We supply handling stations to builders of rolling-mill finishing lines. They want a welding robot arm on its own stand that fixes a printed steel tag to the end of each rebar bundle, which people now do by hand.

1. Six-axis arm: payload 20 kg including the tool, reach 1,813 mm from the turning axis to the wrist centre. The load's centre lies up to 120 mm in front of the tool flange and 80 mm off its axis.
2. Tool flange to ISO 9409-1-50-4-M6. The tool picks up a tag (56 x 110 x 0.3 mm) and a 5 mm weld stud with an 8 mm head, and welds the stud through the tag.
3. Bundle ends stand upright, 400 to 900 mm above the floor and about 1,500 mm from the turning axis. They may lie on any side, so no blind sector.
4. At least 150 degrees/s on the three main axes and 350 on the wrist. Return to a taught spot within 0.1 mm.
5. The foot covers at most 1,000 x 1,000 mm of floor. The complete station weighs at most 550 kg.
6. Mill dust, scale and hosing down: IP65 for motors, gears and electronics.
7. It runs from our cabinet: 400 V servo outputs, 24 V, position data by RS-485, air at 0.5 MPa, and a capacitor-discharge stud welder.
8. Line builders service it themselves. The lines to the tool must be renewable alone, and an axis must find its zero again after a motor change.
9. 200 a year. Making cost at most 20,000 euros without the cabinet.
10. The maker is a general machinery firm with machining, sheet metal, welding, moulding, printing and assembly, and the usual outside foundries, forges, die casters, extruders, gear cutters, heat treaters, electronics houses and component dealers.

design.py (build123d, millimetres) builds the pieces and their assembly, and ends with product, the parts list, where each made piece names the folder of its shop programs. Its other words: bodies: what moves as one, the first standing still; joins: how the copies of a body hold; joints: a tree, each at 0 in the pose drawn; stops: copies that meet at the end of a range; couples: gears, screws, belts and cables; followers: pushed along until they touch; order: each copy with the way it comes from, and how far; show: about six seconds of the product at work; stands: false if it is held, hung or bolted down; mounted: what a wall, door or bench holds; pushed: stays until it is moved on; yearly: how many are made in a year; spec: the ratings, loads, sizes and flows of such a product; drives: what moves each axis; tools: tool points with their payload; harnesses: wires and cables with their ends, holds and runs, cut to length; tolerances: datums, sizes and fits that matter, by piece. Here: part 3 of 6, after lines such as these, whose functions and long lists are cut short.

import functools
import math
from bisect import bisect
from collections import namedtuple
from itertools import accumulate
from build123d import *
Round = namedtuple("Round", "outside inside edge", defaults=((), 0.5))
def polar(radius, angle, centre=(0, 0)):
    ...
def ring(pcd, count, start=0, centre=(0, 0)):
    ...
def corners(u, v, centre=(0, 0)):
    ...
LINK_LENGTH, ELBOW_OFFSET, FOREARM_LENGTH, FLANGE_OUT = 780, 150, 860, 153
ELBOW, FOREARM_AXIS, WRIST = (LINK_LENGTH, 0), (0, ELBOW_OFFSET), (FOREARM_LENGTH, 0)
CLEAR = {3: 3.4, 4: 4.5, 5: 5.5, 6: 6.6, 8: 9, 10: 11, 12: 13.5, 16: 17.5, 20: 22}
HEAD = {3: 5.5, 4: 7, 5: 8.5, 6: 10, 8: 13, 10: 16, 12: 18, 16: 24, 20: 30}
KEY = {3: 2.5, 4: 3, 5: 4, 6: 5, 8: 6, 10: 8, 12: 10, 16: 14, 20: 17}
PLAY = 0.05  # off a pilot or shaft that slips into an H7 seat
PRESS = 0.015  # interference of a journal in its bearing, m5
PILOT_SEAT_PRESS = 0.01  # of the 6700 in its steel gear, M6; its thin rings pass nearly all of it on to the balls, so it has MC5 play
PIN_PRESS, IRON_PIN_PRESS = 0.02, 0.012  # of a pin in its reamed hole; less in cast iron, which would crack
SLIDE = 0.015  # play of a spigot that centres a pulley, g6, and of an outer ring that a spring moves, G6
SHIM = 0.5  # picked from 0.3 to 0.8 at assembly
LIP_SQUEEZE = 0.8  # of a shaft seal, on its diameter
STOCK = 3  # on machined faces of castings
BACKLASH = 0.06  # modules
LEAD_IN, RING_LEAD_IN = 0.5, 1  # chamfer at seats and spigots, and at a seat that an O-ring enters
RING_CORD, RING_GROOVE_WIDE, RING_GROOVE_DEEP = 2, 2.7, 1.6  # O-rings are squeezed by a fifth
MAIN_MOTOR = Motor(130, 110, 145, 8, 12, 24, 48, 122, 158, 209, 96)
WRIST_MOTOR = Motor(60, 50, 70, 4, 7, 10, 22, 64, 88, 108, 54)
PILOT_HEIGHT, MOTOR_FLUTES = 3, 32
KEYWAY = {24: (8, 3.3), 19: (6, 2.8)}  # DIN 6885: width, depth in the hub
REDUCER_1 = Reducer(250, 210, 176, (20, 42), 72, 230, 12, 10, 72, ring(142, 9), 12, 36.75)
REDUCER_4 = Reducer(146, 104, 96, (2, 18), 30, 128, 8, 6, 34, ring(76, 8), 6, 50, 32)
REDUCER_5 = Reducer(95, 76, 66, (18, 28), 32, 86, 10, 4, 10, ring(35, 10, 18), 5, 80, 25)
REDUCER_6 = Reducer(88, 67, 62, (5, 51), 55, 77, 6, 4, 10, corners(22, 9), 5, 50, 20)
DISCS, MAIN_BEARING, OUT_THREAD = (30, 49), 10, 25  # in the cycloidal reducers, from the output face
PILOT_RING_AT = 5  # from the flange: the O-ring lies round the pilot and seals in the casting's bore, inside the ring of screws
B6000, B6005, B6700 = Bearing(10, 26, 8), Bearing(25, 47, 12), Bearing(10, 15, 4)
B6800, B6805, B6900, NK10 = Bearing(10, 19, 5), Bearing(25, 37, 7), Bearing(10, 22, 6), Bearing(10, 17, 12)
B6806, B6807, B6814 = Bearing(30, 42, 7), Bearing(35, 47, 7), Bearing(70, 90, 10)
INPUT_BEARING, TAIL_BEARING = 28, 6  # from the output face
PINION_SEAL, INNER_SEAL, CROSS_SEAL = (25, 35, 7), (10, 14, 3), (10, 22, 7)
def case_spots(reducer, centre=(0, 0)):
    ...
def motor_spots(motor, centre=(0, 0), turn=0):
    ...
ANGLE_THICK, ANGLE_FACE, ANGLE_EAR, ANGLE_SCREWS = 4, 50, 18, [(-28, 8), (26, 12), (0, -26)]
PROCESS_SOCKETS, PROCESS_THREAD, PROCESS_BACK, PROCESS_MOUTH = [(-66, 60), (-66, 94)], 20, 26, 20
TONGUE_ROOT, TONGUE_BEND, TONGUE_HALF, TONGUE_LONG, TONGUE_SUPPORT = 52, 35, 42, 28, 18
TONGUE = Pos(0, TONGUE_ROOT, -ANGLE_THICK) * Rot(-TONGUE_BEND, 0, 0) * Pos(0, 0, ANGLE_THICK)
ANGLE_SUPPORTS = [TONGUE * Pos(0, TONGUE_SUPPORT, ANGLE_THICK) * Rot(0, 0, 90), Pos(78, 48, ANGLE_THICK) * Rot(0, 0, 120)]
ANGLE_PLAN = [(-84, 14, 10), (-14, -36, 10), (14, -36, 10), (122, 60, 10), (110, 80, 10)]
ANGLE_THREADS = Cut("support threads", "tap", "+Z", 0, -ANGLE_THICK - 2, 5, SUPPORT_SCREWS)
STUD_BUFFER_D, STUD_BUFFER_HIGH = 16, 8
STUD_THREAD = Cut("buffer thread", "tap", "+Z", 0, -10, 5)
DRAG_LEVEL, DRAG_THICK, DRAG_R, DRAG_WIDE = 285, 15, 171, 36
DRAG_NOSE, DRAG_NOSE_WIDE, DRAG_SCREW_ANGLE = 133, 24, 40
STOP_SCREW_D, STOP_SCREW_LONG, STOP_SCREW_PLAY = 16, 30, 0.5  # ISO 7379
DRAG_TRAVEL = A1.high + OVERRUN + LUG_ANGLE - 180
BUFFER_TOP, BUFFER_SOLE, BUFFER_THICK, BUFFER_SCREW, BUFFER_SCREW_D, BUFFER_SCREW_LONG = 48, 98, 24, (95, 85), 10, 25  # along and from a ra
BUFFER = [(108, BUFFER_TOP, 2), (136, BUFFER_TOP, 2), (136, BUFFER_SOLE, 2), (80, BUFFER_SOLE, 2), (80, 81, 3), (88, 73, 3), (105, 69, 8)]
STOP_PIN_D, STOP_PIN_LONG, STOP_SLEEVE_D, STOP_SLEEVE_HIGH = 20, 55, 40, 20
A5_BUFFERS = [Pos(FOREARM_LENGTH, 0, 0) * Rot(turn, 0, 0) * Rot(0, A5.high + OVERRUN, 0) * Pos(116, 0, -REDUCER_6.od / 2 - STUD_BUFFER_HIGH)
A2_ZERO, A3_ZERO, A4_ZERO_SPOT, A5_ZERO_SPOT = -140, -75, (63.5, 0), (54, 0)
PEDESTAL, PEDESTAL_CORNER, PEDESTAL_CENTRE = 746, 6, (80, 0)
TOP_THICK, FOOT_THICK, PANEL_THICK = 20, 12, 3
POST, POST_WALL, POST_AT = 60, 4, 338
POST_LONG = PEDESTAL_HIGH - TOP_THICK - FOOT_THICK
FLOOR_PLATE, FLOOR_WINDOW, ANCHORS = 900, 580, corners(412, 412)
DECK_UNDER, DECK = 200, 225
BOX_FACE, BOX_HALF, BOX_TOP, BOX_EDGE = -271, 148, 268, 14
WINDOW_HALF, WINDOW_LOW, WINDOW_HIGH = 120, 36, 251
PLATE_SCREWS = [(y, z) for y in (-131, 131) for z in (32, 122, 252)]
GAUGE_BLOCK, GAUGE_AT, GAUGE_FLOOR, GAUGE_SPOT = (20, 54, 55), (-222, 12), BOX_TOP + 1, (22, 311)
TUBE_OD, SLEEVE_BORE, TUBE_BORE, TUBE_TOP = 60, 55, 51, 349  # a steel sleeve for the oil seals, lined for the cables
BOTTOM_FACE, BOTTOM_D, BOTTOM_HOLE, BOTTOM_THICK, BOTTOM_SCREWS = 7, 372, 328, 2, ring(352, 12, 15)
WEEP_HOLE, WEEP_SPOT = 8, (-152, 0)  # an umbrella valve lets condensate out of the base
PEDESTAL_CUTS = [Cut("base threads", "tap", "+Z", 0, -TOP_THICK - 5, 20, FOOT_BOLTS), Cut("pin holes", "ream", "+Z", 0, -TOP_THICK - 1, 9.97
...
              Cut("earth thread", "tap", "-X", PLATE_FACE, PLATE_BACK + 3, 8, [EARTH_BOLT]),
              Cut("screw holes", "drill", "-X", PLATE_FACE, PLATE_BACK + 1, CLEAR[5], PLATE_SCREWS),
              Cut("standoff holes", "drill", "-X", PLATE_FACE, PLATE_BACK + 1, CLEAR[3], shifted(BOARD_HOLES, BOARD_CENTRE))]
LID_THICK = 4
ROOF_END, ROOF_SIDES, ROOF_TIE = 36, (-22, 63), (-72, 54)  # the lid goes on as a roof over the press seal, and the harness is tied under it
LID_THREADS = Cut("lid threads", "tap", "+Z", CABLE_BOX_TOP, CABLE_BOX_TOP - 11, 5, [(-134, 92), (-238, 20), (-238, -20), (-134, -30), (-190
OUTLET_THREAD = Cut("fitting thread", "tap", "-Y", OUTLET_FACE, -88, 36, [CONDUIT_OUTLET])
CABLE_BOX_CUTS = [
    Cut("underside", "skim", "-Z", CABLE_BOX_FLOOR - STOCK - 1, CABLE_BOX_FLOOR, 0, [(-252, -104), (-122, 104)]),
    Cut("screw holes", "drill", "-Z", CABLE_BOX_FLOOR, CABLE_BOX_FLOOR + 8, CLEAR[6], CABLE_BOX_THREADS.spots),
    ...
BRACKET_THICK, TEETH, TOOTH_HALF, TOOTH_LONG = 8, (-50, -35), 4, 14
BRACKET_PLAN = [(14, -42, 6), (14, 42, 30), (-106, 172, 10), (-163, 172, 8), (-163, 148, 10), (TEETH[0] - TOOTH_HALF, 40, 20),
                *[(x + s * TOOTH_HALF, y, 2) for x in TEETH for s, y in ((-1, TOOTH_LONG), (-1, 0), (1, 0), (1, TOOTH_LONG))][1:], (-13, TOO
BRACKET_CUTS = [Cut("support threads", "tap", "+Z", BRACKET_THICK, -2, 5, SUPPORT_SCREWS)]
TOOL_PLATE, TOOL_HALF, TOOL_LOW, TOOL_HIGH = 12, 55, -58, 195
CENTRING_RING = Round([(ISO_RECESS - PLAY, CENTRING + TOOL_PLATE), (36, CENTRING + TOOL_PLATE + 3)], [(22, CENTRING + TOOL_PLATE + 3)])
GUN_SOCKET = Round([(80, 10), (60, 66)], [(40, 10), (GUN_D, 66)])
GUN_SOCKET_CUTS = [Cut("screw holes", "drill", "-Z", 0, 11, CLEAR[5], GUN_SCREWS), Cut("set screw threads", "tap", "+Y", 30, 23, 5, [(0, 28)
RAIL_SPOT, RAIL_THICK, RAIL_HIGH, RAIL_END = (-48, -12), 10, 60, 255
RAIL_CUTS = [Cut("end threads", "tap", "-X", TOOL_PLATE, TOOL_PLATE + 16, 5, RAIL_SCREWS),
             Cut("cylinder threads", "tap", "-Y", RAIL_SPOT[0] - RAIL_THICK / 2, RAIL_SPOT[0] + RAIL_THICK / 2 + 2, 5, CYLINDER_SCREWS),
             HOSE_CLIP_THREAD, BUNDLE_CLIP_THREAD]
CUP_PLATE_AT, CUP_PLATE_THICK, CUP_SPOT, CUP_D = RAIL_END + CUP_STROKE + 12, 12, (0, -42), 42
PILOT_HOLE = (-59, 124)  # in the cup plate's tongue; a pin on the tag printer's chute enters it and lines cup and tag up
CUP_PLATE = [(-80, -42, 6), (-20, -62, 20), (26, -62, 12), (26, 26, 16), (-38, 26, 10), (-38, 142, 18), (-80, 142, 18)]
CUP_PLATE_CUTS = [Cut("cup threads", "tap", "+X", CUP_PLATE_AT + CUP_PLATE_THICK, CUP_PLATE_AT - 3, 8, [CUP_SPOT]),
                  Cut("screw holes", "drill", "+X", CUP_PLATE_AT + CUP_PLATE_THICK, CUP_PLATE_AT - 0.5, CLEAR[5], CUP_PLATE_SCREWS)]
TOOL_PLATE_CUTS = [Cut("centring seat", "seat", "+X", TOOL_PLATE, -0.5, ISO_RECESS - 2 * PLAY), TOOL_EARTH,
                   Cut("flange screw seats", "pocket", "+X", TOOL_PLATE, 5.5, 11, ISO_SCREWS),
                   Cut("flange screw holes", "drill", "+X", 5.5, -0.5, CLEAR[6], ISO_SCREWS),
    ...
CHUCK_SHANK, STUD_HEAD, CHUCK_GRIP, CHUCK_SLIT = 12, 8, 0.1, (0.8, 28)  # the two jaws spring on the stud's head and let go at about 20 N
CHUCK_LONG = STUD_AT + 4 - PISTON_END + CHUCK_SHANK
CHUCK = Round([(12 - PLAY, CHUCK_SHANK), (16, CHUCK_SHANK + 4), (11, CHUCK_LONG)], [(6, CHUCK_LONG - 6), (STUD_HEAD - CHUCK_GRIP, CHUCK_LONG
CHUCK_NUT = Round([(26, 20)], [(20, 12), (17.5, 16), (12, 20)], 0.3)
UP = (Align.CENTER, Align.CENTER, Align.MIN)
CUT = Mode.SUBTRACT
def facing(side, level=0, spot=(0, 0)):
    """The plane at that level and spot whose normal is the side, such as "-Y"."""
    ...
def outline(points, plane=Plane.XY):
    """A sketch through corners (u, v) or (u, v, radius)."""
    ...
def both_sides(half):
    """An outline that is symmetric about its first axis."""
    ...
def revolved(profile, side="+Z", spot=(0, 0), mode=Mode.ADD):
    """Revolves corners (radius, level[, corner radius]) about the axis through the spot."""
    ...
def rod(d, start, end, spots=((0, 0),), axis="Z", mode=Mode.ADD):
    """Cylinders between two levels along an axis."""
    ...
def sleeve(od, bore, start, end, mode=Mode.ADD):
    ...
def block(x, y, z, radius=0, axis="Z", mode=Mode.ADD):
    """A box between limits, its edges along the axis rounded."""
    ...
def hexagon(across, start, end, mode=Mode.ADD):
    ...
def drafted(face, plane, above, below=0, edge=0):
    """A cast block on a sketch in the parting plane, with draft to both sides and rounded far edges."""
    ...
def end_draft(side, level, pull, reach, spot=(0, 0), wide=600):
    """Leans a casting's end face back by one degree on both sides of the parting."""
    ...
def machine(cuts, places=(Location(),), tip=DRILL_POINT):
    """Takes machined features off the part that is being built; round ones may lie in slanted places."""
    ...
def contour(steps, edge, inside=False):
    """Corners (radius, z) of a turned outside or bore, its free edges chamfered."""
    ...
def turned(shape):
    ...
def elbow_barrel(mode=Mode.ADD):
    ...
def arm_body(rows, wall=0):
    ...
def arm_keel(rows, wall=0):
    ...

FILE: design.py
@functools.cache
def arm_outside():
    rear, front, half = ARM_PLATFORM
    with BuildPart() as arm:
        add(arm_body(ARM_ROWS))
        end_draft("-X", ARM_ROWS[0][0] + 0.1, "+Y", 80)
        end_draft("+X", ARM_ROWS[-1][0] - 0.1, "+Y", 80)
        add(arm_keel(KEEL_ROWS))
        extrude(outline(ARM_SCOOP, facing("-Y", SCOOP_FLOOR)), 18, taper=-15, mode=CUT)
        r = STOP_SLEEVE_D / 2
        revolved([(0, -ARM_HALF - 1), (r, -ARM_HALF - 1), (r + 2, SCOOP_FLOOR + 8), (0, SCOOP_FLOOR + 8)], "+Y", A3_BUFFER)
        add(drafted(outline(ARM_PAD), Plane.XZ, 62, 62, 6))
        add(drafted(outline([(x, z, 8) for x, z in ((rear, 190), (front, 190), (front, ARM_TOP + STOCK), (rear, ARM_TOP + STOCK))]), Plane.XZ, half, half, 4))
        add(drafted(outline(ARM_CHEEK), Plane.XZ, CHEEK_HALF, 4, 3))
        elbow_barrel()
        revolved([(0, 0), (HAND_COVER_D / 2 + 2, 0), (HAND_COVER_D / 2, MOTOR_3_FACE + STOCK), (0, MOTOR_3_FACE + STOCK)], "+Y", HAND_HOLE)
    return arm.part


@functools.cache
def arm_rooms():
    """The room for motor 6 and the drive shafts, and the oil chamber of A3."""
    with BuildPart() as rooms:
        add(arm_body([(ARM_REAR + ARM_WALL, *ARM_ROWS[0][1:]), *ARM_ROWS[1:-1]], ARM_WALL))
        add(arm_keel(KEEL_ROWS[2:], ARM_WALL + 2))
        block((84, ARM_FRONT), (-ARM_HALF, SCOOP_FLOOR + 10), (-60, 110), 10, "Y", CUT)
        block((ARM_REAR, ARM_FRONT), (-ARM_HALF, ARM_HALF), (ARM_TOP - 20, ARM_TOP), mode=CUT)
        rod(2 * STOP_PIN_D, -ARM_HALF, STOP_PIN_HOLE.floor + 6, [A3_BUFFER], "Y", CUT)
        elbow_barrel(CUT)
        rod(RECESS_3 + 2 * RECESS_3_WALL, -ARM_HALF, CASE_3_FACE + RECESS_3_WALL, axis="Y", mode=CUT)
        rod(NOSE_PILOT - 2 * STOCK, 100, ARM_FRONT + 10, [FOREARM_AXIS], "X")
        rod(HAND_HOLE_D, 40, MOTOR_3_FACE + 10, [HAND_HOLE], "Y")
        rod(PLUG_ROOM_D, 40, MOTOR_3_FACE - 10, [PLUG_ROOM], "Y")
        revolved([(0, -90), (72, -90), (72, -20), (82, -16, 3), (82, 18, 20), (62, 54, 6), (37, 54), (37, MOTOR_3_FACE + 10), (0, MOTOR_3_FACE + 10)], "+Y")
    return rooms.part


def make_arm_housing():
    with BuildPart() as arm:
        add(arm_outside())
        add(arm_rooms(), mode=CUT)
        machine([*ARM_CUTS, LIFTING_THREADS])
    return arm.part


def forearm_outside():
    start, end = TUBE_START - STOCK, TUBE_END + STOCK
    with BuildPart() as tube:
        revolved([(0, start - 0.5), (COLLAR_R, start - 0.5), (COLLAR_R, COLLAR_END, 1), (FOREARM_R + 1, COLLAR_END, 3), (FOREARM_R, 420),
                  (FOREARM_R, 490, 200), (CUFF_R, 530, 100), (CUFF_R, end + 0.5), (0, end + 0.5)], "+X")
        end_draft("-X", start, "+Z", COLLAR_R + 1)
        end_draft("+X", end, "+Z", CUFF_R + 1)
    return tube.part


def cuff_screw_places():
    return [Pos(CUFF_SCREW_AT, 0, 0) * Rot(a, 0, 0) * Pos(0, 0, CUFF_R - 0.4) for a in CUFF_SCREW_ANGLES]


def make_forearm_tube():
    with BuildPart() as tube:
        add(forearm_outside())
        rod(2 * (FOREARM_R - FOREARM_WALL), TUBE_START - 10, TUBE_END + 10, axis="X", mode=CUT)
        machine(FOREARM_CUTS)
        with Locations(*[place * Pos(0, 0, 0.4) for place in cuff_screw_places()]):
            CounterSinkHole(CLEAR[5] / 2, 6, 10, 90)
    return tube.part


def wrist_side(inset=0):
    """The outline that cheeks, gaskets and covers share, about the A5 axis."""
    r, rear, half = WRIST_R - inset, COVER_START - FOREARM_LENGTH + inset, COVER_HALF - inset
    lean = math.degrees(math.atan2(half, rear) - math.acos(r / math.hypot(rear, half)))
    with BuildSketch() as side:
        with BuildLine():
            Polyline(polar(r, lean), (rear, half), (rear, -half), polar(r, -lean))
            ThreePointArc(polar(r, -lean), (r, 0), polar(r, lean))
        make_face()
        fillet(side.vertices().group_by(Axis.X)[0], COVER_CORNER - inset)
    return side.face()


@functools.cache
def wrist_outside():
    start = SPIGOT_START - STOCK
    with BuildPart() as wrist:
        add(drafted(wrist_side(-2), facing("-Y", 0, WRIST), WRIST_HALF + STOCK, WRIST_HALF + STOCK))
        revolved([(0, start), (SPIGOT_D / 2 + STOCK, start), (SPIGOT_D / 2 + STOCK, TUBE_END - 8), (CUFF_R, TUBE_END - STOCK),
                  (CUFF_R, 606, 60), (49, 660), (0, 660)], "+X")
        end_draft("-X", start + 0.1, "+Y", CUFF_R)
    return wrist.part


@functools.cache
def wrist_rooms():
    """The gear chamber with its cored holes, and the gap of the fork."""
    wall = RETAINER_THREADS.top - STOCK
    with BuildPart() as rooms:
        block((CHAMBER_START, CHAMBER_END), (-44, 44), (-46, 46), 12, "Y")
        revolved([(0, 520), (39, 520), (39, 558), (49, 570, 6), (46, wall, 6), (20, wall), (20, 645), (0, 645)], "+X")
        rod(42, -80, 0, [(BEVEL_5_AT, 0)], "Y")
        rod(42, 0, 80, [(BEVEL_6_AT, 0)], "Y")
        block((FORK_START, 940), (-FORK_HALF, FORK_HALF), (-70, 70), 8)
        rod(42, -80, 80, [WRIST], "Y")
        with Locations(*A5_BUFFERS):
            Box(36, 2 * FORK_HALF - 20, 14, align=UP)
    return rooms.part


def make_wrist_body():
    with BuildPart() as wrist:
        add(wrist_outside())
        add(wrist_rooms(), mode=CUT)
        machine([*WRIST_CUTS, *WRIST_OIL])
        machine([STUD_THREAD], A5_BUFFERS)
        with Locations(*cuff_screw_places()):
            Hole(2.5, 22)
    return wrist.part


def cover_room():
    return drafted(wrist_side(COVER_RIM), Plane.XY.offset(-2), COVER_HIGH + 2 - COVER_WALL, 12, 4)


def cover_casting():
    with BuildPart() as cover:
        add(drafted(wrist_side(), Plane.XY.offset(-2), COVER_HIGH + 2, edge=9))
        add(cover_room(), mode=CUT)
    return cover.part


def make_wrist_cover():
    with BuildPart() as cover:
        add(cover_casting())
        machine(COVER_CUTS)
    return cover.part


@functools.cache
def swivel_outside():
    r = REDUCER_6.od / 2 + 1
    with BuildPart() as swivel:
        revolved([(0, -SWIVEL_HALF - 1), (34, -SWIVEL_HALF - 1), (SWIVEL_R, 4 - SWIVEL_HALF, 3), (SWIVEL_R, SWIVEL_HALF - 4, 3),
                  (32, SWIVEL_HALF + 2), (0, SWIVEL_HALF + 2)], "+Y")
        end_draft("-Y", -SWIVEL_HALF - 0.5, "+Z", SWIVEL_R)
        end_draft("+Y", SWIVEL_HALF + 1.5, "+Z", SWIVEL_R)
        revolved([(0, 5), (36, 5), (r, 45, 40), (r, SWIVEL_FRONT + STOCK + 0.5), (0, SWIVEL_FRONT + STOCK + 0.5)], "+X")
        end_draft("+X", SWIVEL_FRONT + STOCK, "+Z", r + 1)
    return swivel.part


@functools.cache
def swivel_room():
    with BuildPart() as room:
        rod(40, SWIVEL_CHAMBER.floor + STOCK, SWIVEL_HALF + 10, axis="Y")
        revolved([(0, 0), (19.5, 0), (19.5, CARTRIDGE_SEAT + STOCK), (30, CARTRIDGE_SEAT + STOCK), (30, SWIVEL_FRONT + 10), (0, SWIVEL_FRONT + 10)], "+X")
    return room.part


def make_swivel_housing():
    with BuildPart() as swivel:
        add(swivel_outside())
        add(swivel_room(), mode=CUT)
        machine([*SWIVEL_CUTS, *SWIVEL_GREASE])
    return swivel.part


def cable_box_casting():
    floor, high = CABLE_BOX_FLOOR - STOCK, CABLE_BOX_TOP - CABLE_BOX_FLOOR + 2 * STOCK
    with BuildSketch() as hollow:
        add(outline(CABLE_BOX_PLAN))
        offset(amount=-CABLE_BOX_WALL - 1, kind=Kind.INTERSECTION)
        fillet(hollow.vertices(), 6)
    with BuildPart() as box:
        add(drafted(outline([(*p, 6) for p in CABLE_BOX_PLAN]), Plane.XY.offset(floor), high))
        add(drafted(hollow.face(), Plane.XY.offset(floor + high), 4, high - STOCK - 6, 2.5), mode=CUT)
        for spot in LID_THREADS.spots:
            revolved([(0, floor + 4), (7.5, floor + 4), (5.5, floor + high), (0, floor + high)], spot=spot)
    return box.part


def make_cable_box():
    with BuildPart() as box:
        add(cable_box_casting())
        machine([*CABLE_BOX_CUTS, OUTLET_THREAD])
    return box.part


# ---------------------------------------------------------------- plates and sheet

def make_pedestal_top():
    with BuildPart() as top:
        extrude(outline([(*p, PEDESTAL_CORNER) for p in corners(PEDESTAL / 2, PEDESTAL / 2, PEDESTAL_CENTRE)]), -TOP_THICK)
        machine(PEDESTAL_CUTS)
    return top.part


def make_pedestal_foot():
    with BuildPart() as foot:
        extrude(outline([(*p, 20) for p in corners(FLOOR_PLATE / 2, FLOOR_PLATE / 2)]), FOOT_THICK)
        extrude(outline([(*p, 40) for p in corners(FLOOR_WINDOW / 2, FLOOR_WINDOW / 2)]), FOOT_THICK, mode=CUT)
        rod(CLEAR[20], 0, FOOT_THICK, ANCHORS, mode=CUT)
    return foot.part


def make_post():
    with BuildPart() as post:
        with BuildSketch():
            RectangleRounded(POST, POST, 2 * POST_WALL)
            RectangleRounded(POST - 2 * POST_WALL, POST - 2 * POST_WALL, POST_WALL, mode=CUT)
        extrude(amount=POST_LONG)
    return post.part


def make_panel():
    with BuildPart() as panel:
        block((POST / 2 - POST_AT, POST_AT - POST / 2), (0, POST_LONG), (0, PANEL_THICK))
    return panel.part


def make_gauge_block():
    with BuildPart() as gauge:
        with Locations((*GAUGE_AT, GAUGE_FLOOR)):
            Box(*GAUGE_BLOCK, align=UP)
        machine(GAUGE_CUTS)
        wide, long, deep = ZERO_MARK
        with BuildSketch(facing("+X", GAUGE_FACE, (ZERO_MARK_Y, GAUGE_TOP))):
            SlotCenterToCenter(2 * long, wide, rotation=90)
        extrude(amount=deep, mode=CUT)
    return gauge.part


def make_drag_stop():
    reach = DRAG_SCREW_ANGLE + DRAG_TRAVEL
    with BuildPart() as stop:
        with BuildSketch():
            SlotArc(Edge.make_three_point_arc(*[polar(DRAG_R, a) for a in (-reach, 0, reach)]), DRAG_WIDE)
            add(outline(both_sides([(DRAG_NOSE, DRAG_NOSE_WIDE / 2, 1), (DRAG_R, DRAG_NOSE_WIDE / 2)])))
            for middle in (-DRAG_SCREW_ANGLE, DRAG_SCREW_ANGLE):
                SlotArc(Edge.make_three_point_arc(*[polar(DRAG_R, middle + s * DRAG_TRAVEL) for s in (-1, 0, 1)]), STOP_SCREW_D + STOP_SCREW_PLAY, mode=CUT)
        extrude(amount=DRAG_THICK)
    return stop.part


def holed_disc(od, bore, thick, hole, spots):
    with BuildPart() as disc:
        sleeve(od, bore, 0, thick)
        rod(hole, 0, thick, spots, mode=CUT)
    return disc.part


def make_bottom_plate():
    with BuildPart() as plate:
        add(holed_disc(BOTTOM_D, 0, BOTTOM_THICK, CLEAR[5], BOTTOM_SCREWS))
        rod(WEEP_HOLE, 0, BOTTOM_THICK, [WEEP_SPOT], mode=CUT)
    return plate.part


def make_bottom_gasket():
    return holed_disc(BOTTOM_D, BOTTOM_HOLE + 4, GASKET, CLEAR[5], BOTTOM_SCREWS)


def make_cartridge_shim():
    return holed_disc(CARTRIDGE_FLANGE, CARTRIDGE_D + 0.5, SHIM, CLEAR[4], CARTRIDGE_SCREWS)


def make_connector_plate():
    with BuildPart() as plate:
        block((PLATE_FACE, PLATE_BACK), (-PLATE_HALF, PLATE_HALF), (PLATE_LOW, PLATE_HIGH), 12, "X")
        rod(12.5, PLATE_FACE, PLATE_BACK, AIR_INLETS, "X", CUT)
        rod(16.5, PLATE_FACE, PLATE_BACK, [DATA_SOCKET, BLIND_CAP], "X", CUT)
        for y, z in HOODS:
            block((PLATE_FACE, PLATE_BACK), (y - 20, y + 20), (z - 48, z + 48), 3, "X", CUT)
        machine(PLATE_CUTS)
    return plate.part


def make_plate_gasket():
    faces = [(BOX_FACE + PLATE_BACK + s * PLATE_GASKET) / 2 for s in (-1, 1)]
    with BuildPart() as gasket:
        block(faces, (-PLATE_HALF, PLATE_HALF), (PLATE_LOW, PLATE_HIGH), 12, "X")
        block(faces, (-WINDOW_HALF, WINDOW_HALF), (WINDOW_LOW, WINDOW_HIGH), 12, "X", CUT)
        rod(PLATE_SPACER[0] - 0.3, *faces, PLATE_SCREWS, "X", CUT)  # they hold the spacers while the plate goes on
    return gasket.part

def make_tie_bar():
    wide, long, thick = TIE_BAR
    with BuildPart() as bar:
        extrude(outline([(-TIE_BAR_FOOT, 0), (0, 0, 2 * thick), (0, long), (-thick, long), (-thick, thick, thick), (-TIE_BAR_FOOT, thick)], Plane.XZ), wide / 2, both=True)
        rod(CLEAR[4], 0, thick, TIE_BAR_SCREWS, mode=CUT)
    return bar.part


def make_resolver_board():
    with BuildPart() as board:
        extrude(outline(corners(BOARD[0] / 2, BOARD[1] / 2)), BOARD_THICK)
        rod(3.2, 0, BOARD_THICK, BOARD_HOLES, mode=CUT)
    return board.part


def make_cable_box_lid():
    (right, left), (x, y), front = ROOF_SIDES, ROOF_TIE, CABLE_BOX_PLAN[0][0]
    roof = [(front, right, 4), (ROOF_END, right, 12), (ROOF_END, left, 40), (front, left, 4)]
    with BuildPart() as lid:
        extrude(outline([(*p, 6) for p in CABLE_BOX_PLAN] + roof), LID_THICK)
        block((x - 6, x + 6), (y - 14, y - 9), (0, LID_THICK), 2, mode=CUT)  # for the tie
        rod(CLEAR[5], 0, LID_THICK, LID_THREADS.spots, mode=CUT)
    return lid.part


def angle_foot():
    """The flat between the socket angle's two bends."""
    x, ear_root, relief = PROCESS_SOCKETS[0][0], ANGLE_FACE - 2 * ANGLE_THICK, ANGLE_FACE - 3 * ANGLE_THICK
    extrude(outline([*ANGLE_PLAN, (TONGUE_HALF + 12, TONGUE_ROOT - 2, 3), (TONGUE_HALF, TONGUE_ROOT - 2), (TONGUE_HALF, TONGUE_ROOT), (-TONGUE_HALF, TONGUE_ROOT),
                     (-TONGUE_HALF, relief, 2), (x + ANGLE_EAR, relief, 2), (x + ANGLE_EAR, ear_root), (x - ANGLE_EAR, ear_root)]), ANGLE_THICK)
    rod(CLEAR[6], 0, ANGLE_THICK, ANGLE_SCREWS, mode=CUT)


def angle_ear():
    """The upright for the two sockets, from the end of its bend."""
    x, top = PROCESS_SOCKETS[1][0], PROCESS_SOCKETS[1][1] + ANGLE_EAR
    with BuildSketch() as ear:
        add(outline([(x + ANGLE_EAR, 2 * ANGLE_THICK), (x + ANGLE_EAR, top, 12), (x - ANGLE_EAR, top, 12), (x - ANGLE_EAR, 2 * ANGLE_THICK)]))
        with Locations(*PROCESS_SOCKETS):
            Circle((PROCESS_THREAD + 0.5) / 2, mode=CUT)
    return ear.face()


def make_socket_angle():
    x, t, ear_root = PROCESS_SOCKETS[0][0], ANGLE_THICK, ANGLE_FACE - 2 * ANGLE_THICK
    with BuildPart() as angle:
        angle_foot()
        revolve(outline(corners(ANGLE_EAR, t / 2, (x, t / 2)), facing("-Y", ear_root)), Axis((0, ear_root, 2 * t), (1, 0, 0)), 90)
        extrude(facing("-Y", ANGLE_FACE) * angle_ear(), t, dir=(0, -1, 0))
        revolve(outline(corners(TONGUE_HALF, t / 2, (0, t / 2)), facing("-Y", TONGUE_ROOT)), Axis((0, TONGUE_ROOT, -t), (-1, 0, 0)), TONGUE_BEND)
        extrude(outline(corners(TONGUE_HALF, TONGUE_LONG / 2, (0, TONGUE_LONG / 2)), Plane(TONGUE)), t)
        machine([ANGLE_THREADS], ANGLE_SUPPORTS)
    return angle.part


def make_conduit_bracket():
    with BuildPart() as bracket:
        extrude(outline(BRACKET_PLAN), BRACKET_THICK)
        rod(CLEAR[6], 0, BRACKET_THICK, BRACKET_SCREWS, mode=CUT)
        machine(BRACKET_CUTS)
    return bracket.part


def make_buffer():
    """Moulded with its parting in the middle, so that it is turned over for the other end of the range."""
    with BuildPart() as buffer:
        add(drafted(outline(BUFFER), Plane.XY, BUFFER_THICK / 2, BUFFER_THICK / 2))
        rod(BUFFER_SCREW_D, -BUFFER_THICK / 2, BUFFER_THICK / 2, [BUFFER_SCREW], mode=CUT)
    return buffer.part


def make_hand_cover():
    return holed_disc(HAND_COVER_D - 2, GROMMET_HOLE, LID_THICK, CLEAR[4], HAND_SCREWS)


def make_hand_gasket():
    return holed_disc(HAND_COVER_D - 2, HAND_HOLE_D, GASKET, CLEAR[4], HAND_SCREWS)


def make_cover_gasket():
    with BuildPart() as gasket:
        extrude(wrist_side(), GASKET, dir=(0, 0, 1))
        extrude(wrist_side(COVER_RIM), GASKET, dir=(0, 0, 1), mode=CUT)
        rod(CLEAR[4], 0, GASKET, COVER_SEATS.spots, mode=CUT)
        rod(CLEAR[5], 0, GASKET, [A5_ZERO_SPOT], mode=CUT)
    return gasket.part


def make_tool_plate():
    with BuildPart() as plate:
        block((0, TOOL_PLATE), (-TOOL_HALF, TOOL_HALF), (TOOL_LOW, TOOL_HIGH), 8, "X")
        machine(TOOL_PLATE_CUTS)
    return plate.part


def make_tool_rail():
    y, z = RAIL_SPOT
    with BuildPart() as rail:
        block((TOOL_PLATE, RAIL_END), (y - RAIL_THICK / 2, y + RAIL_THICK / 2), (z - RAIL_HIGH / 2, z + RAIL_HIGH / 2))
        machine(RAIL_CUTS)
    return rail.part


def make_cup_plate():
    with BuildPart() as plate:
        extrude(outline(CUP_PLATE, facing("+X", CUP_PLATE_AT)), CUP_PLATE_THICK)
        rod(12, CUP_PLATE_AT, CUP_PLATE_AT + CUP_PLATE_THICK, [PILOT_HOLE], "X", CUT)
        rod(34, CUP_PLATE_AT, CUP_PLATE_AT + CUP_PLATE_THICK, axis="X", mode=CUT)
        machine(CUP_PLATE_CUTS)
    return plate.part


# ---------------------------------------------------------------- turned pieces, gears and shafts

def round_piece(shape, cuts=(), teeth=None):
    """A turned piece with its milled features; teeth are (module, count, from z, to z)."""
    with BuildPart() as piece:
        turned(shape)
        if teeth:
            module, count, start, end = teeth
            with BuildSketch(Plane.XY.offset(start)):
                Circle(module * (count / 2 + 2))
                add(toothed(count, involute(module, count)), mode=CUT)
            extrude(amount=end - start, mode=CUT)
        machine(cuts)
    return piece.part


def half_tooth(module, count, pressure, backlash, r):
    """Half the angle that an involute tooth covers at a radius."""
    pitch, pressure = module * count / 2, math.radians(pressure)
    a = math.acos(min(pitch * math.cos(pressure) / r, 1))
    return math.degrees((math.pi / 2 * module - backlash) / 2 / pitch + math.tan(pressure) - pressure - math.tan(a) + a)


def involute(module, count):
    """Root, and three points of a 20 degree flank, as (radius, half the tooth's angle)."""
    pitch, half = module * count / 2, functools.partial(half_tooth, module, count, 20, BACKLASH * module)
    root, low = pitch - 1.25 * module, max(pitch * math.cos(math.radians(20)), pitch - 0.9 * module)
    return [(root, half(root) + math.degrees(0.18 * module / pitch))] + [(r, half(r)) for r in (low, pitch, pitch + module)]


def spline_corners(count, play=0):
    """The section of a splined bore with a gap on +x, or with play that of its shaft."""
    radii = [SPLINE_MODULE * (count / 2 + k) for k in (-1.25, 0, 1.1)]
    flank = [(r, half_tooth(SPLINE_MODULE, count, SPLINE_ANGLE, play, r)) for r in radii]
    return [polar(r, 360 * k / count + s * a) for k in range(count) for s in (-1, 1) for r, a in flank[::-s]]


def spline_tips(count):
    """A little under the shaft's size, so that bearings and seals pass."""
    return SPLINE_MODULE * (count + 2) - 3 * PLAY


def spline_outline(count, long, shank, stock=0):
    """Corners (radius, distance from the tip) of a spline with its lead-in, and of the neck behind it."""
    tips, floor, neck = (spline_tips(count) + stock) / 2, SPLINE_MODULE * (count / 2 - 1.4), long + SPLINE_NECK
    return [(floor, 0), (tips, SPLINE_LEAD + stock / 2), (tips, long - SPLINE_LEAD - stock / 2), (floor, long), (floor, neck),
            ((shank + stock) / 2, neck + max(SPLINE_LEAD, shank / 2 - floor) + stock / 2)]


def hollow_ends(stock=0):
    front, rear = (spline_outline(HOLLOW_TEETH, end - start, HOLLOW_GROUND, stock) for start, end in HOLLOW_SPLINES)
    return front, [(r, HOLLOW_LONG - z) for r, z in rear[::-1]]


def splined_end(count, start, end, play=SPLINE_PLAY):
    with BuildSketch() as gaps:
        Circle(spline_tips(count) / 2 + 1)
        add(outline(spline_corners(count, play)), mode=CUT)
    extrude(Plane.XY.offset(start) * gaps.face(), end - start, dir=(0, 0, 1), mode=CUT)


def splined_bore(count, start, end):
    extrude(outline(spline_corners(count), Plane.XY.offset(start)), end - start, mode=CUT)


def toothed(count, flank):
    """The outline of a gear with a tooth on +x."""
    with BuildSketch() as gear:
        with BuildLine():
            edges = []
            for k in range(count):
                up, down = ([polar(r, 360 * k / count + s * a) for r, a in flank] for s in (-1, 1))
                edges += [Edge.make_line(up[0], up[1]), Edge.make_three_point_arc(*up[1:]), Edge.make_line(up[3], down[3]),
                          Edge.make_three_point_arc(*down[:0:-1]), Edge.make_line(down[1], down[0]),
                          Edge.make_line(down[0], polar(flank[0][0], 360 * (k + 1) / count - flank[0][1]))]
            add(edges)
        make_face()
    return gear.face()


def make_cable_tube():
    return round_piece(CABLE_TUBE, CABLE_TUBE_CUTS)


def make_seal_sleeve():
    return round_piece(SEAL_SLEEVE)


def make_seal_collar():
    return round_piece(SEAL_COLLAR)


def make_motor_pinion():
    wide, deep = KEYWAY[MAIN_MOTOR.shaft]
    with BuildPart() as pinion:
        add(round_piece(PINION_1, teeth=(A1_MODULE, A1_PINION, 0, PINION_1_FACE)))
        block((0, MAIN_MOTOR.shaft / 2 + deep), (-wide / 2, wide / 2), (0, PINION_1_LONG), mode=CUT)
    return pinion.part


def make_gear_case():
    return round_piece(GEAR_CASE, [*GEAR_CASE_CUTS, KEEPER_THREADS])


def make_coupling():
    with BuildPart() as coupling:
        turned(COUPLING)
        splined_bore(SPLINE_TEETH, 0, 2 * SPLINE_LONG)
    return coupling.part


def pin_hole(z, d=PIN_D):
    rod(d, -12, 12, [(0, z)], "X", CUT)


def shaft(length, pins, journal=0):
    """With a journal that starts so far along, the end before it is thinner and splined."""
    with BuildPart() as bar:
        if journal:
            shank = spline_tips(SPLINE_TEETH)
            revolved([(0, 0), *spline_outline(SPLINE_TEETH, SPLINE_LONG, shank), *contour([(shank, journal), (JOURNAL, length)], LEAD_IN)[2:], (0, length)])
            splined_end(SPLINE_TEETH, 0, SPLINE_LONG)
        else:
            turned(Round([(JOURNAL, length)], edge=0.3))
        for z in pins:
            pin_hole(z, PIN_SEAT)
    return bar.part


def make_drive_shaft():
    with BuildPart() as bar:
        add(shaft(*DRIVE_SHAFT))
        sleeve(JOURNAL, CLIP_GROOVE, CLIP_AT - DRIVE_START - PLAY, CLIP_AT - DRIVE_START + CLIP_THICK, CUT)
    return bar.part


def make_shaft_6():
    length = SHAFT_6[0]
    with BuildPart() as bar:
        add(shaft(*SHAFT_6))
        sleeve(SHAFT_D + 1, NEEDLE_TRACK, length - NEEDLE_TRACK_LONG, length, CUT)
    return bar.part


def make_retainer():
    return round_piece(RETAINER, RETAINER_CUTS)


def make_gear_spacer():
    return round_piece(GEAR_SPACER)


def make_cross_shaft():
    return shaft(*CROSS_SHAFT)


def make_shaft_5():
    front, rear = hollow_ends()
    with BuildPart() as tube:
        revolved([(HOLLOW_BORE / 2, 0), *front, *rear, (HOLLOW_BORE / 2, HOLLOW_LONG)])
        for span in HOLLOW_SPLINES:
            splined_end(HOLLOW_TEETH, *span)
    return tube.part


def make_drive_pinion():
    with BuildPart() as pinion:
        add(round_piece(DRIVE_PINION, teeth=(WRIST_MODULE, WRIST_PINION, 1, GEAR_FACE + 3)))
        pin_hole(PINION_LONG / 2)
    return pinion.part


def make_gear_4():
    return round_piece(GEAR_4, GEAR_4_CUTS, (WRIST_MODULE, WRIST_WHEEL, 0, GEAR_FACE))


def make_gear_5():
    with BuildPart() as gear:
        add(round_piece(GEAR_5, teeth=(WRIST_MODULE, WRIST_WHEEL, GEAR_5_TEETH, GEAR_5_TEETH + GEAR_FACE)))
        splined_bore(HOLLOW_TEETH, HOLLOW_START - GEAR_5_START, HOLLOW_SEAT - GEAR_5_START)
    return gear.part


def make_cartridge():
    return round_piece(CARTRIDGE, CARTRIDGE_CUTS)


def toothed_pulley(shape, teeth, screw_holes=()):
    """Without screw holes its hub is pinned."""
    d, length = shape.outside[-1]
    with BuildPart() as pulley:
        turned(shape)
        with BuildSketch(Plane.XY.offset(length - PULLEY_FACE)):
            with PolarLocations(d / 2 - GROOVE_DEEP + 4, teeth):
                SlotOverall(8, GROOVE_WIDE)
        extrude(amount=PULLEY_FACE, mode=CUT)
        if screw_holes:
            machine(screw_holes)
        else:
            pin_hole(PULLEY_PIN - WRIST_HALF - SHIM)
    return pulley.part


def make_pulley():
    return toothed_pulley(PULLEY, PULLEY_TEETH)


def make_large_pulley():
    return toothed_pulley(LARGE_PULLEY, LARGE_TEETH)


def make_small_pulley():
    return toothed_pulley(SMALL_PULLEY, SMALL_TEETH, SMALL_PULLEY_CUTS)


def make_forearm_flange():
    return round_piece(FOREARM_FLANGE, FOREARM_FLANGE_CUTS)


def make_tool_flange():
    return round_piece(TOOL_FLANGE, [*TOOL_FLANGE_CUTS, FLANGE_ZERO_HOLE])


def make_centring_ring():
    return round_piece(CENTRING_RING)


def make_gun_socket():
    return round_piece(GUN_SOCKET, GUN_SOCKET_CUTS)


def make_chuck():
    wide, deep = CHUCK_SLIT
    with BuildPart() as chuck:
        turned(CHUCK)
        block((-10, 10), (-wide / 2, wide / 2), (CHUCK_LONG - deep, CHUCK_LONG), mode=CUT)
    return chuck.part


def make_chuck_nut():
    return round_piece(CHUCK_NUT)


# ---------------------------------------------------------------- bought: motors

def motor_shell(m, start, end):
    """A length of fluted motor housing, relieved for the flange screws."""
    with BuildSketch() as shell:
        Circle(m.square / 2)
        with PolarLocations(0.512 * m.square, MOTOR_FLUTES):
            Circle(m.square / 30, mode=CUT)
        with Locations(*motor_spots(m)):
            Circle(HEAD[m.thread] / 2 + 1, mode=CUT)
    extrude(Plane.XY.offset(start) * shell.face(), end - start, dir=(0, 0, 1))


def motor_sockets(m):
    """Mouths of the power and resolver sockets: straight on the wrist motors, angled on the others."""
    if m == WRIST_MOTOR:
        return [facing("+Y", m.square / 2 + 8, (0, z)) for z in (m.stator - 12, m.resolver - 10)]
    return [facing("+X", 22, (m.square / 2 + 15, m.stator - 16)), facing("+X", 22, (m.cap / 2 + 20, m.resolver - 17))]


def motor_socket(m, mouth, root):
    y, z = mouth.origin.Y, mouth.origin.Z
    if m == WRIST_MOTOR:
        rod(15 if z < m.stator else 11, root - 3, y, [(0, z)], "Y")
    else:
        block((-14, 14), (root - 5, y + 13), (z - 14, z + 14), 8, "Z")
        rod(24, 0, mouth.origin.X, [(y, z)], "X")


def make_stator(m):
    with BuildPart() as stator:
        block((-m.square / 2, m.square / 2), (-m.square / 2, m.square / 2), (0, m.flange), m.square / 9)
        rod(m.pilot - PLAY, -PILOT_HEIGHT, 0)
        motor_shell(m, m.flange, m.stator)
        motor_socket(m, motor_sockets(m)[0], m.square / 2)
        rod(CLEAR[m.thread], 0, m.flange, motor_spots(m), mode=CUT)
        rod(m.square / 2 + 1, m.flange + 4, m.stator - 6, mode=CUT)
        rod(m.shaft + 6 + PLAY, -PILOT_HEIGHT, m.stator, mode=CUT)
        sleeve(m.pilot + 1 + 2 * RING_GROOVE_WIDE, m.pilot + 1, 0, RING_GROOVE_DEEP, CUT)
    return stator.part


def make_rotor(m):
    with BuildPart() as rotor:
        rod(m.shaft + 6, -6, m.resolver - 8)
        rod(m.square / 2, m.flange + 4.1, m.stator - 6.1)  # magnets
        rod(0.6 * m.square, m.stator + 5, m.stator + 9)  # brake disc
        rod(0.45 * m.cap, m.brake + 3, m.brake + 12)  # resolver rotor
        if m == WRIST_MOTOR:
            add(Pos(0, 0, -m.reach) * round_piece(Round([(spline_tips(SPLINE_TEETH), m.reach)], edge=SPLINE_LEAD)))
            splined_end(SPLINE_TEETH, -m.reach, -SPLINE_START, -PIN_PRESS)  # tight in the coupling
        else:
            wide, deep = KEYWAY[m.shaft]
            rod(m.shaft, 1 - m.reach, -6)
            block((0, m.shaft / 2 + deep - 0.3), (-wide / 2, wide / 2), (4 - m.reach, -10), wide / 2 - 0.1, "X")
            rod(8, -m.reach, 24 - m.reach, mode=CUT)
    return rotor.part


def make_brake(m):
    with BuildPart() as brake:
        motor_shell(m, m.stator, m.brake)
        rod(0.6 * m.square + 2, m.stator + 4.8, m.stator + 9.2, mode=CUT)
        rod(m.shaft + 8, m.stator, m.brake, mode=CUT)
    return brake.part


def make_resolver(m):
    with BuildPart() as resolver:
        revolved([(0, m.brake), (m.cap / 2, m.brake), (m.cap / 2 - 1, m.resolver, m.cap / 16), (0, m.resolver)])
        rod(m.cap / 24, m.brake + 3, m.resolver, ring(m.cap, 20, 9), mode=CUT)
        motor_socket(m, motor_sockets(m)[1], m.cap / 2)
        rod(0.45 * m.cap + 1, m.brake, m.resolver - 4, mode=CUT)
        rod(m.cap - 12, m.brake + 13, m.resolver - 4, mode=CUT)
    return resolver.part


# ---------------------------------------------------------------- bought: reducers

def crank_radius(r):
    return (r.hub / 2 - 8 + max(r.bore / 2, 14)) / 2


def disc_holes(r):
    """Spots of the carrier's two posts and two cranks, and their size."""
    return ring(2 * crank_radius(r), 4), r.hub / 7


def make_cycloid_case(r):
    inside, pins, (low, high) = r.pilot / 2 - 6, r.hub / 2 - 2, r.flange
    with BuildPart() as case:
        revolved([(inside, 5.5), (r.pilot / 2 - 1, 5.5), (r.pilot / 2 - 1, low), (r.od / 2, low, 1), (r.od / 2, high, 1), ((r.pilot - PLAY) / 2, high),
                  ((r.pilot - PLAY) / 2, r.length - 8, 1), (inside, r.length - 8), (inside, DISCS[1]), (pins, DISCS[1]), (pins, DISCS[0]), (inside, DISCS[0])])
        rod(CLEAR[r.thread], low, high, case_spots(r), mode=CUT)
        sleeve(r.pilot, r.pilot - 2 * RING_GROOVE_DEEP, *(high + PILOT_RING_AT + s * RING_GROOVE_WIDE / 2 for s in (-1, 1)), CUT)
    return case.part


def make_output_seal(r):
    return make_lip_seal(r.hub - PLAY, r.pilot - 12, 8)


def make_main_bearing(r):
    with BuildPart() as bearing:
        sleeve(r.pilot - 12, r.hub - 16 + PLAY, 0, MAIN_BEARING)
    return bearing.part


def make_carrier(r):
    (spots, d), hub, bore = disc_holes(r), (r.hub - PLAY) / 2, r.bore / 2
    with BuildPart() as carrier:
        revolved([(bore, 0), (hub, 0, 1), (hub, DISCS[0] - MAIN_BEARING), (r.hub / 2 - 8, DISCS[0] - MAIN_BEARING), (r.hub / 2 - 8, DISCS[0]), (bore, DISCS[0])])
        rod(d, DISCS[0], DISCS[1], spots[::2])
        revolved([(bore, DISCS[1]), (r.hub / 2 - 8, DISCS[1]), (r.hub / 2 - 8, DISCS[1] + MAIN_BEARING), (hub - 2, DISCS[1] + MAIN_BEARING), (hub - 2, r.length), (bore, r.length)])
        rod(d, DISCS[0] - 3, r.length, spots[1::2], mode=CUT)
        rod(B6814.od if r.bore else 18, r.length - B6814.width, r.length, mode=CUT)
        rod(r.out_thread, 0, OUT_THREAD, r.out_spots, mode=CUT)
        if r.bore:
            rod(B6814.od - 7, r.length - B6814.width - 1, r.length, mode=CUT)  # clears the inner ring
            rod(OIL_WELL.d, 0, DISCS[0], OIL_WELL.spots, mode=CUT)
    return carrier.part


def make_cycloid_disc(r):
    spots, d = disc_holes(r)
    with BuildPart() as disc:
        sleeve(r.hub - 5, max(r.bore, 20), 0, 8)
        rod(d + 3, 0, 8, spots[::2], mode=CUT)
        rod(d, 0, 8, spots[1::2], mode=CUT)
    return disc.part


def make_crank(r):
    sun = B6814.bore / 2 + 3 if r.bore else 10
    with BuildPart() as crank:
        rod(disc_holes(r)[1], DISCS[0] - 3, r.length + 2)
        rod(2 * (crank_radius(r) - sun) - 0.4, r.length + 2, r.length + 9)  # planet
    return crank.part


def make_double_gear():
    low = DECK + REDUCER_1.length
    with BuildPart() as gear:
        extrude(Plane.XY.offset(WHEEL_1[0]) * toothed(A1_WHEEL, involute(A1_MODULE, A1_WHEEL)), WHEEL_1[1] - WHEEL_1[0], dir=(0, 0, 1))
        rod(B6814.bore + 6, low, TOP_BEARING)
        rod(B6814.bore + PRESS, low - B6814.width, TOP_BEARING + B6814.width)
        rod(TUBE_OD + 3, 0, PLATEAU, mode=CUT)
    return gear.part


def make_input_gear(m, length):
    """The sun gear of a reducer, on a long hub that is keyed and screwed to the motor's shaft."""
    wide, deep = KEYWAY[m.shaft]
    with BuildPart() as gear:
        revolved([(4.5, -length), (10, -length), (10, -m.reach - 12), (m.shaft / 2 + 7, -m.reach - 4), (m.shaft / 2 + 7, -6),
                  (m.shaft / 2, -6), (m.shaft / 2, -m.reach), (4.5, -m.reach)])
        block((0, m.shaft / 2 + deep), (-wide / 2, wide / 2), (-m.reach, 0), mode=CUT)
    return gear.part


def wave_levels(r):
    """Where the output flange ends, where the wave generator's cam lies, and the flexspline's radius."""
    return 12, (r.length - 13, r.length - 5), 1.27 * r.size


def make_circular_spline(r):
    (low, high), (plate, cam, flex) = r.flange, wave_levels(r)
    with BuildPart() as case:
        rod(r.od, low, high)
        chamfer(case.edges().filter_by(GeomType.CIRCLE), 0.5)
        rod(r.pilot - PLAY, max(min(low, 5), 3), r.length)
        rod(r.hub, 0, plate + 0.5, mode=CUT)
        revolved([(r.hub / 2, 6), (r.hub / 2 + 2.5, 8.5), (r.hub / 2, 11)], mode=CUT)  # race of the crossed rollers
        rod(2 * flex + 0.4, plate, r.length if r == REDUCER_6 else cam[1] + 1, mode=CUT)  # reducer 6 goes on over its wave generator
        rod(r.bore + 16 + PLAY, 0, r.length, mode=CUT)
        rod(CLEAR[r.thread], low, high, case_spots(r), mode=CUT)
        seat = (high - r.thread - 1, high) if r == REDUCER_5 else (low, low + r.thread + 1)
        rod(HEAD[r.thread] + 0.8, *seat, case_spots(r), mode=CUT)
        if r == REDUCER_4:
            rod(CLEAR[6], low, high, [A4_ZERO_SPOT], mode=CUT)
        if r == REDUCER_5:
            sleeve(B6805.od + 9, B6805.od - 4, r.length, WAVE_5_END + 1)
            rod(B6805.od, INPUT_BEARING, WAVE_5_END, mode=CUT)
        if r == REDUCER_6:
            rod(FLANGE_ZERO_HOLE.d, -r.od / 2, 4 - r.od / 2, [(0, low + 14)], "X", CUT)
    return case.part


def make_flexspline(r):
    (plate, cam, flex), hub, bore = wave_levels(r), (r.hub - PLAY) / 2, r.bore / 2 if r == REDUCER_4 else 0
    with BuildPart() as output:
        revolved([(bore, 0), (hub, 0, 0.5), (hub, 6), (hub + 2.5, 8.5), (hub, 11), (hub, plate), (flex, plate), (flex, cam[1]),
                  (flex - 1, cam[1]), (flex - 1, plate), (bore, plate)])
        rod(r.out_thread, 0, plate - 1, r.out_spots, mode=CUT)
        if r == REDUCER_5:
            rod(B6900.od, TAIL_BEARING, plate, mode=CUT)
            rod(B6900.od - 4, TAIL_BEARING - 1, plate, mode=CUT)
    return output.part

def make_wave_generator(r):
    plate, cam, flex = wave_levels(r)
    with BuildPart() as wave:
        rod(2 * flex - 2 - PLAY, *cam)
        if r == REDUCER_4:
            end = A4_FACE - GEAR_4_START - GEAR_FACE
            rod(r.bore + 16, plate + 0.1, end)
            rod(r.bore, 0, end, mode=CUT)
            rod(36, end - 3.5, end, mode=CUT)
            rod(3, end - 9, end, GEAR_4_SCREWS, mode=CUT)
        elif r == REDUCER_5:
            rod(B6900.bore, TAIL_BEARING, plate)
            rod(B6900.bore + 3, plate, cam[0])
            rod(WAVE_5_SHOULDER, plate + 1, INPUT_BEARING)
            rod(B6805.bore, INPUT_BEARING, WAVE_5_END)
            rod(SHAFT_D - SLIDE, WAVE_5_END, WAVE_5_END + SMALL_WEB)
            rod(3, WAVE_5_END - 8, WAVE_5_END, PULLEY_SCREWS, mode=CUT)
        else:
            # The hub is pinned to its cross shaft against the cup's thrust both ways; the Oldham coupling between hub and cam is left off
            end = A6_FACE - WRIST_HALF - SHIM
            rod(r.bore + 16, plate + 2, cam[0])
            rod(PIN_LONG, cam[1], end)
            rod(SHAFT_D, A6_FACE - CROSS_END - 1, end, mode=CUT)
            chamfer(wave.edges().group_by(Axis.Z)[0] + wave.edges().group_by(Axis.Z)[-1], LEAD_IN)
            pin_hole(A6_FACE - PULLEY_PIN)
    return wave.part


# ---------------------------------------------------------------- bought: gears, belts, bearings, seals and screws

@functools.cache
def mitre_head():
    """The teeth of a mitre gear, the apex of its cones at the origin."""
    pitch, c = MITRE_MODULE * MITRE_TEETH / 2, math.sqrt(0.5)
    flank = [((pitch + (r * c - pitch)) / (pitch - (r * c - pitch)), a / c - 0.2) for r, a in involute(MITRE_MODULE, MITRE_TEETH / c)]
    tip, toe = MITRE_MODULE * c, MITRE_FRONT / (pitch + 2)
    with BuildPart() as head:
        loft([Plane.XY.offset(z) * toothed(MITRE_TEETH, [(z * slope, a) for slope, a in flank]) for z in (10, pitch + 3)], ruled=True)
        revolved([(0, MITRE_FRONT), (toe * (pitch - 2), MITRE_FRONT), (toe * (pitch + 2 * tip), toe * (pitch - 2 * tip)),
                  (pitch + 2 * tip, pitch - 2 * tip), (pitch - 2, pitch + 2), (0, pitch + 2)], mode=Mode.INTERSECT)
    return head.part


def make_mitre_gear():
    with BuildPart() as gear:
        add(mitre_head())
        rod(PIN_LONG, 20, CARTRIDGE_NOSE - 1)
        rod(15, 20, CARTRIDGE_NOSE)
        rod(SHAFT_D, 0, CARTRIDGE_NOSE, mode=CUT)
        pin_hole(MITRE_PIN)
    return gear.part


def make_hollow_mitre_gear():
    with BuildPart() as gear:
        add(mitre_head())
        rod(31, 20, PINION_BEARING)
        rod(B6005.bore + PRESS, 20, HOLLOW_MITRE_LONG)
        rod(B6700.od - PILOT_SEAT_PRESS, 0, MITRE_FRONT + B6700.width, mode=CUT)
        rod(INNER_SEAL[1], 0, HOLLOW_MITRE_LONG, mode=CUT)
        chamfer(gear.edges().group_by(Axis.Z)[-1], 0.8)
        splined_bore(HOLLOW_TEETH, HOLLOW_MITRE_FLOOR, HOLLOW_MITRE_LONG)
    return gear.part


def belt_line(wheels, gap):
    """The face within a line that runs at the gap round wheels (x, y, radius), which are given counterclockwise; a negative radius lies outside it."""
    spans = list(zip(wheels, [*wheels[1:], wheels[0]]))
    normals = [math.degrees(math.atan2(b[1] - a[1], b[0] - a[0]) - math.acos((a[2] - b[2]) / math.dist(a[:2], b[:2]))) for a, b in spans]
    with BuildSketch() as inside:
        with BuildLine():
            for (a, b), before, normal in zip(spans, [normals[-1], *normals], normals):
                wrap = (normal - before) % math.copysign(360, a[2])
                ThreePointArc([polar(a[2] + gap, before + share * wrap, a) for share in (0, 0.5, 1)])
                Line(polar(a[2] + gap, normal, a), polar(b[2] + gap, normal, b))
        make_face()
    return inside.face()


def make_belt(centres, driver, driven, roller):
    wheels = [(0, 0, driven / 2), (*roller, -ROLLER_D / 2 - BELT_THICK), (-centres, 0, driver / 2)]
    with BuildPart() as belt:
        extrude(belt_line(wheels, BELT_THICK), BELT_WIDE, dir=(0, 0, 1))
        extrude(belt_line(wheels, 0), BELT_WIDE, dir=(0, 0, 1), mode=CUT)
    return belt.part


def make_tensioner_hub():
    with BuildPart() as hub:
        hexagon(24, 0, PULLEY_RIM - 2)
        rod(20, 0, ROLLER_HUB)
        rod(CLEAR[6], 0, ROLLER_HUB, [(ROLLER_THROW, 0)], mode=CUT)
    return hub.part


def make_tensioner_roller():
    low, high = PULLEY_RIM + 0.5, PULLEY_RIM + BELT_WIDE + 1.5
    with BuildPart() as roller:
        sleeve(ROLLER_D + 4, 20 + PLAY, low - 1, high + 1)
        sleeve(ROLLER_D + 4, ROLLER_D, low, high, CUT)
    return roller.part


def ball_track(b, play=0):
    land, groove = (b.bore + share * (b.od - b.bore) + play for share in (0.32, 0.16))
    return [(land, 0.25 * b.width + play), (groove, 0.75 * b.width - play), (land, b.width)]


@functools.cache
def make_inner_ring(b):
    return round_piece(Round(ball_track(b), [(b.bore, b.width)], 0.1))


@functools.cache
def make_outer_ring(b):
    return round_piece(Round([(b.od, b.width)], ball_track(b, PLAY), 0.1))


def make_lip_seal(bore, od, wide):
    walls = min(3, (od - bore) / 3)
    with BuildPart() as seal:
        sleeve(od + PLAY, bore - LIP_SQUEEZE, 0, wide)
        sleeve(od - walls, bore + walls, min(2, wide / 3), wide, CUT)
    return seal.part


def make_o_ring(bore):
    with BuildPart() as seal:
        Torus((bore + RING_CORD) / 2, RING_CORD / 2)
    return seal.part


def make_wave_spring():
    """Drawn as fitted, its crests a little into the faces that they press."""
    rise, steps = SPRING_FITTED + 2 * SPRING_BITE - SPRING_THICK, 12
    strip = corners((SPRING_OD - SPRING_BORE) / 4, SPRING_THICK / 2, ((SPRING_OD + SPRING_BORE) / 4, SPRING_THICK / 2 - SPRING_BITE))
    with BuildPart() as wave:
        loft([Rot(0, 0, 360 / SPRING_WAVES * k / steps) * Pos(0, 0, rise * math.sin(math.pi * k / steps) ** 2) * outline(strip, Plane.XZ) for k in range(steps + 1)])
    with BuildPart() as spring:
        with PolarLocations(0, SPRING_WAVES):
            add(wave.part)
    return spring.part


@functools.cache
def make_cap_screw(d, length):
    head = HEAD[d] / 2
    with BuildPart() as screw:
        revolved([(0, -length), (0.4 * d, -length), (d / 2, 0.1 * d - length), (d / 2, 0), (head, 0), (head, 0.9 * d), (head - 0.1 * d, d), (0, d)])
        hexagon(KEY[d], 0.45 * d, d, CUT)
    return screw.part


@functools.cache
def make_button_screw(d, length):
    head = {3: 2.85, 4: 3.8, 5: 4.75, 8: 7}[d]
    with BuildPart() as screw:
        revolved([(0, -length), (d / 2, -length), (d / 2, 0), (head, 0), (head, 0.1 * d), (0.75 * head, 0.42 * d), (0.42 * d, 0.55 * d), (0, 0.55 * d)])
        hexagon(0.62 * d, 0.15 * d, d, CUT)
    return screw.part


@functools.cache
def make_countersunk_screw(d, length):
    with BuildPart() as screw:
        revolved([(0, -length), (d / 2, -length), (d / 2, -0.62 * d), (1.12 * d, 0), (0, 0)])
        hexagon(0.6 * d, -0.45 * d, 0, CUT)
    return screw.part


@functools.cache
def make_set_screw(d, length):
    with BuildPart() as screw:
        revolved([(0, -length), (0.35 * d, -length), (d / 2, 0.15 * d - length), (d / 2, 0), (0, 0)])
        hexagon(d / 2, -0.4 * length, 0, CUT)
    return screw.part


@functools.cache
def make_pin(d, length):
    return round_piece(Round([(d, length)], edge=0.3))


def make_shoulder_screw(d, length):
    """ISO 7379."""
    (thread, reach, head, high), r = {10: (8, 13, 16, 7), 16: (12, 18, 24, 11)}[d], (d - PLAY) / 2
    with BuildPart() as screw:
        revolved([(0, -length - reach), (thread / 2, -length - reach), (thread / 2, -length), (r, -length), (r, 0), (head / 2, 0), (head / 2, high, 1), (0, high)])
        hexagon(d / 2, high // 2, high, CUT)
    return screw.part


@functools.cache
def make_stud_buffer():
    r = STUD_BUFFER_D / 2
    with BuildPart() as buffer:
        revolved([(0, -8), (STUD_THREAD.d / 2, -8), (STUD_THREAD.d / 2, 0), (r, 0), (r, STUD_BUFFER_HIGH, 1), (0, STUD_BUFFER_HIGH)])
    return buffer.part


def make_zeroing_gauge():
    """Its sprung feeler is drawn at rest; the dial gauge pushes it on to the column."""
    with BuildPart() as gauge:
        add(make_screw_plug(8, 14, 9, GAUGE_BLOCK[0]))
        rod(4, GAUGE_FACE + DISC_R + 3, -GAUGE_BLOCK[0])
    return gauge.part


def make_e_clip():
    with BuildPart() as clip:
        sleeve(16, CLIP_GROOVE, 0, CLIP_THICK)
        block((0, 10), (-3.4, 3.4), (0, CLIP_THICK), mode=CUT)
    return clip.part


def make_ring(od, bore, high):
    with BuildPart() as washer:
        sleeve(od, bore, 0, high)
    return washer.part
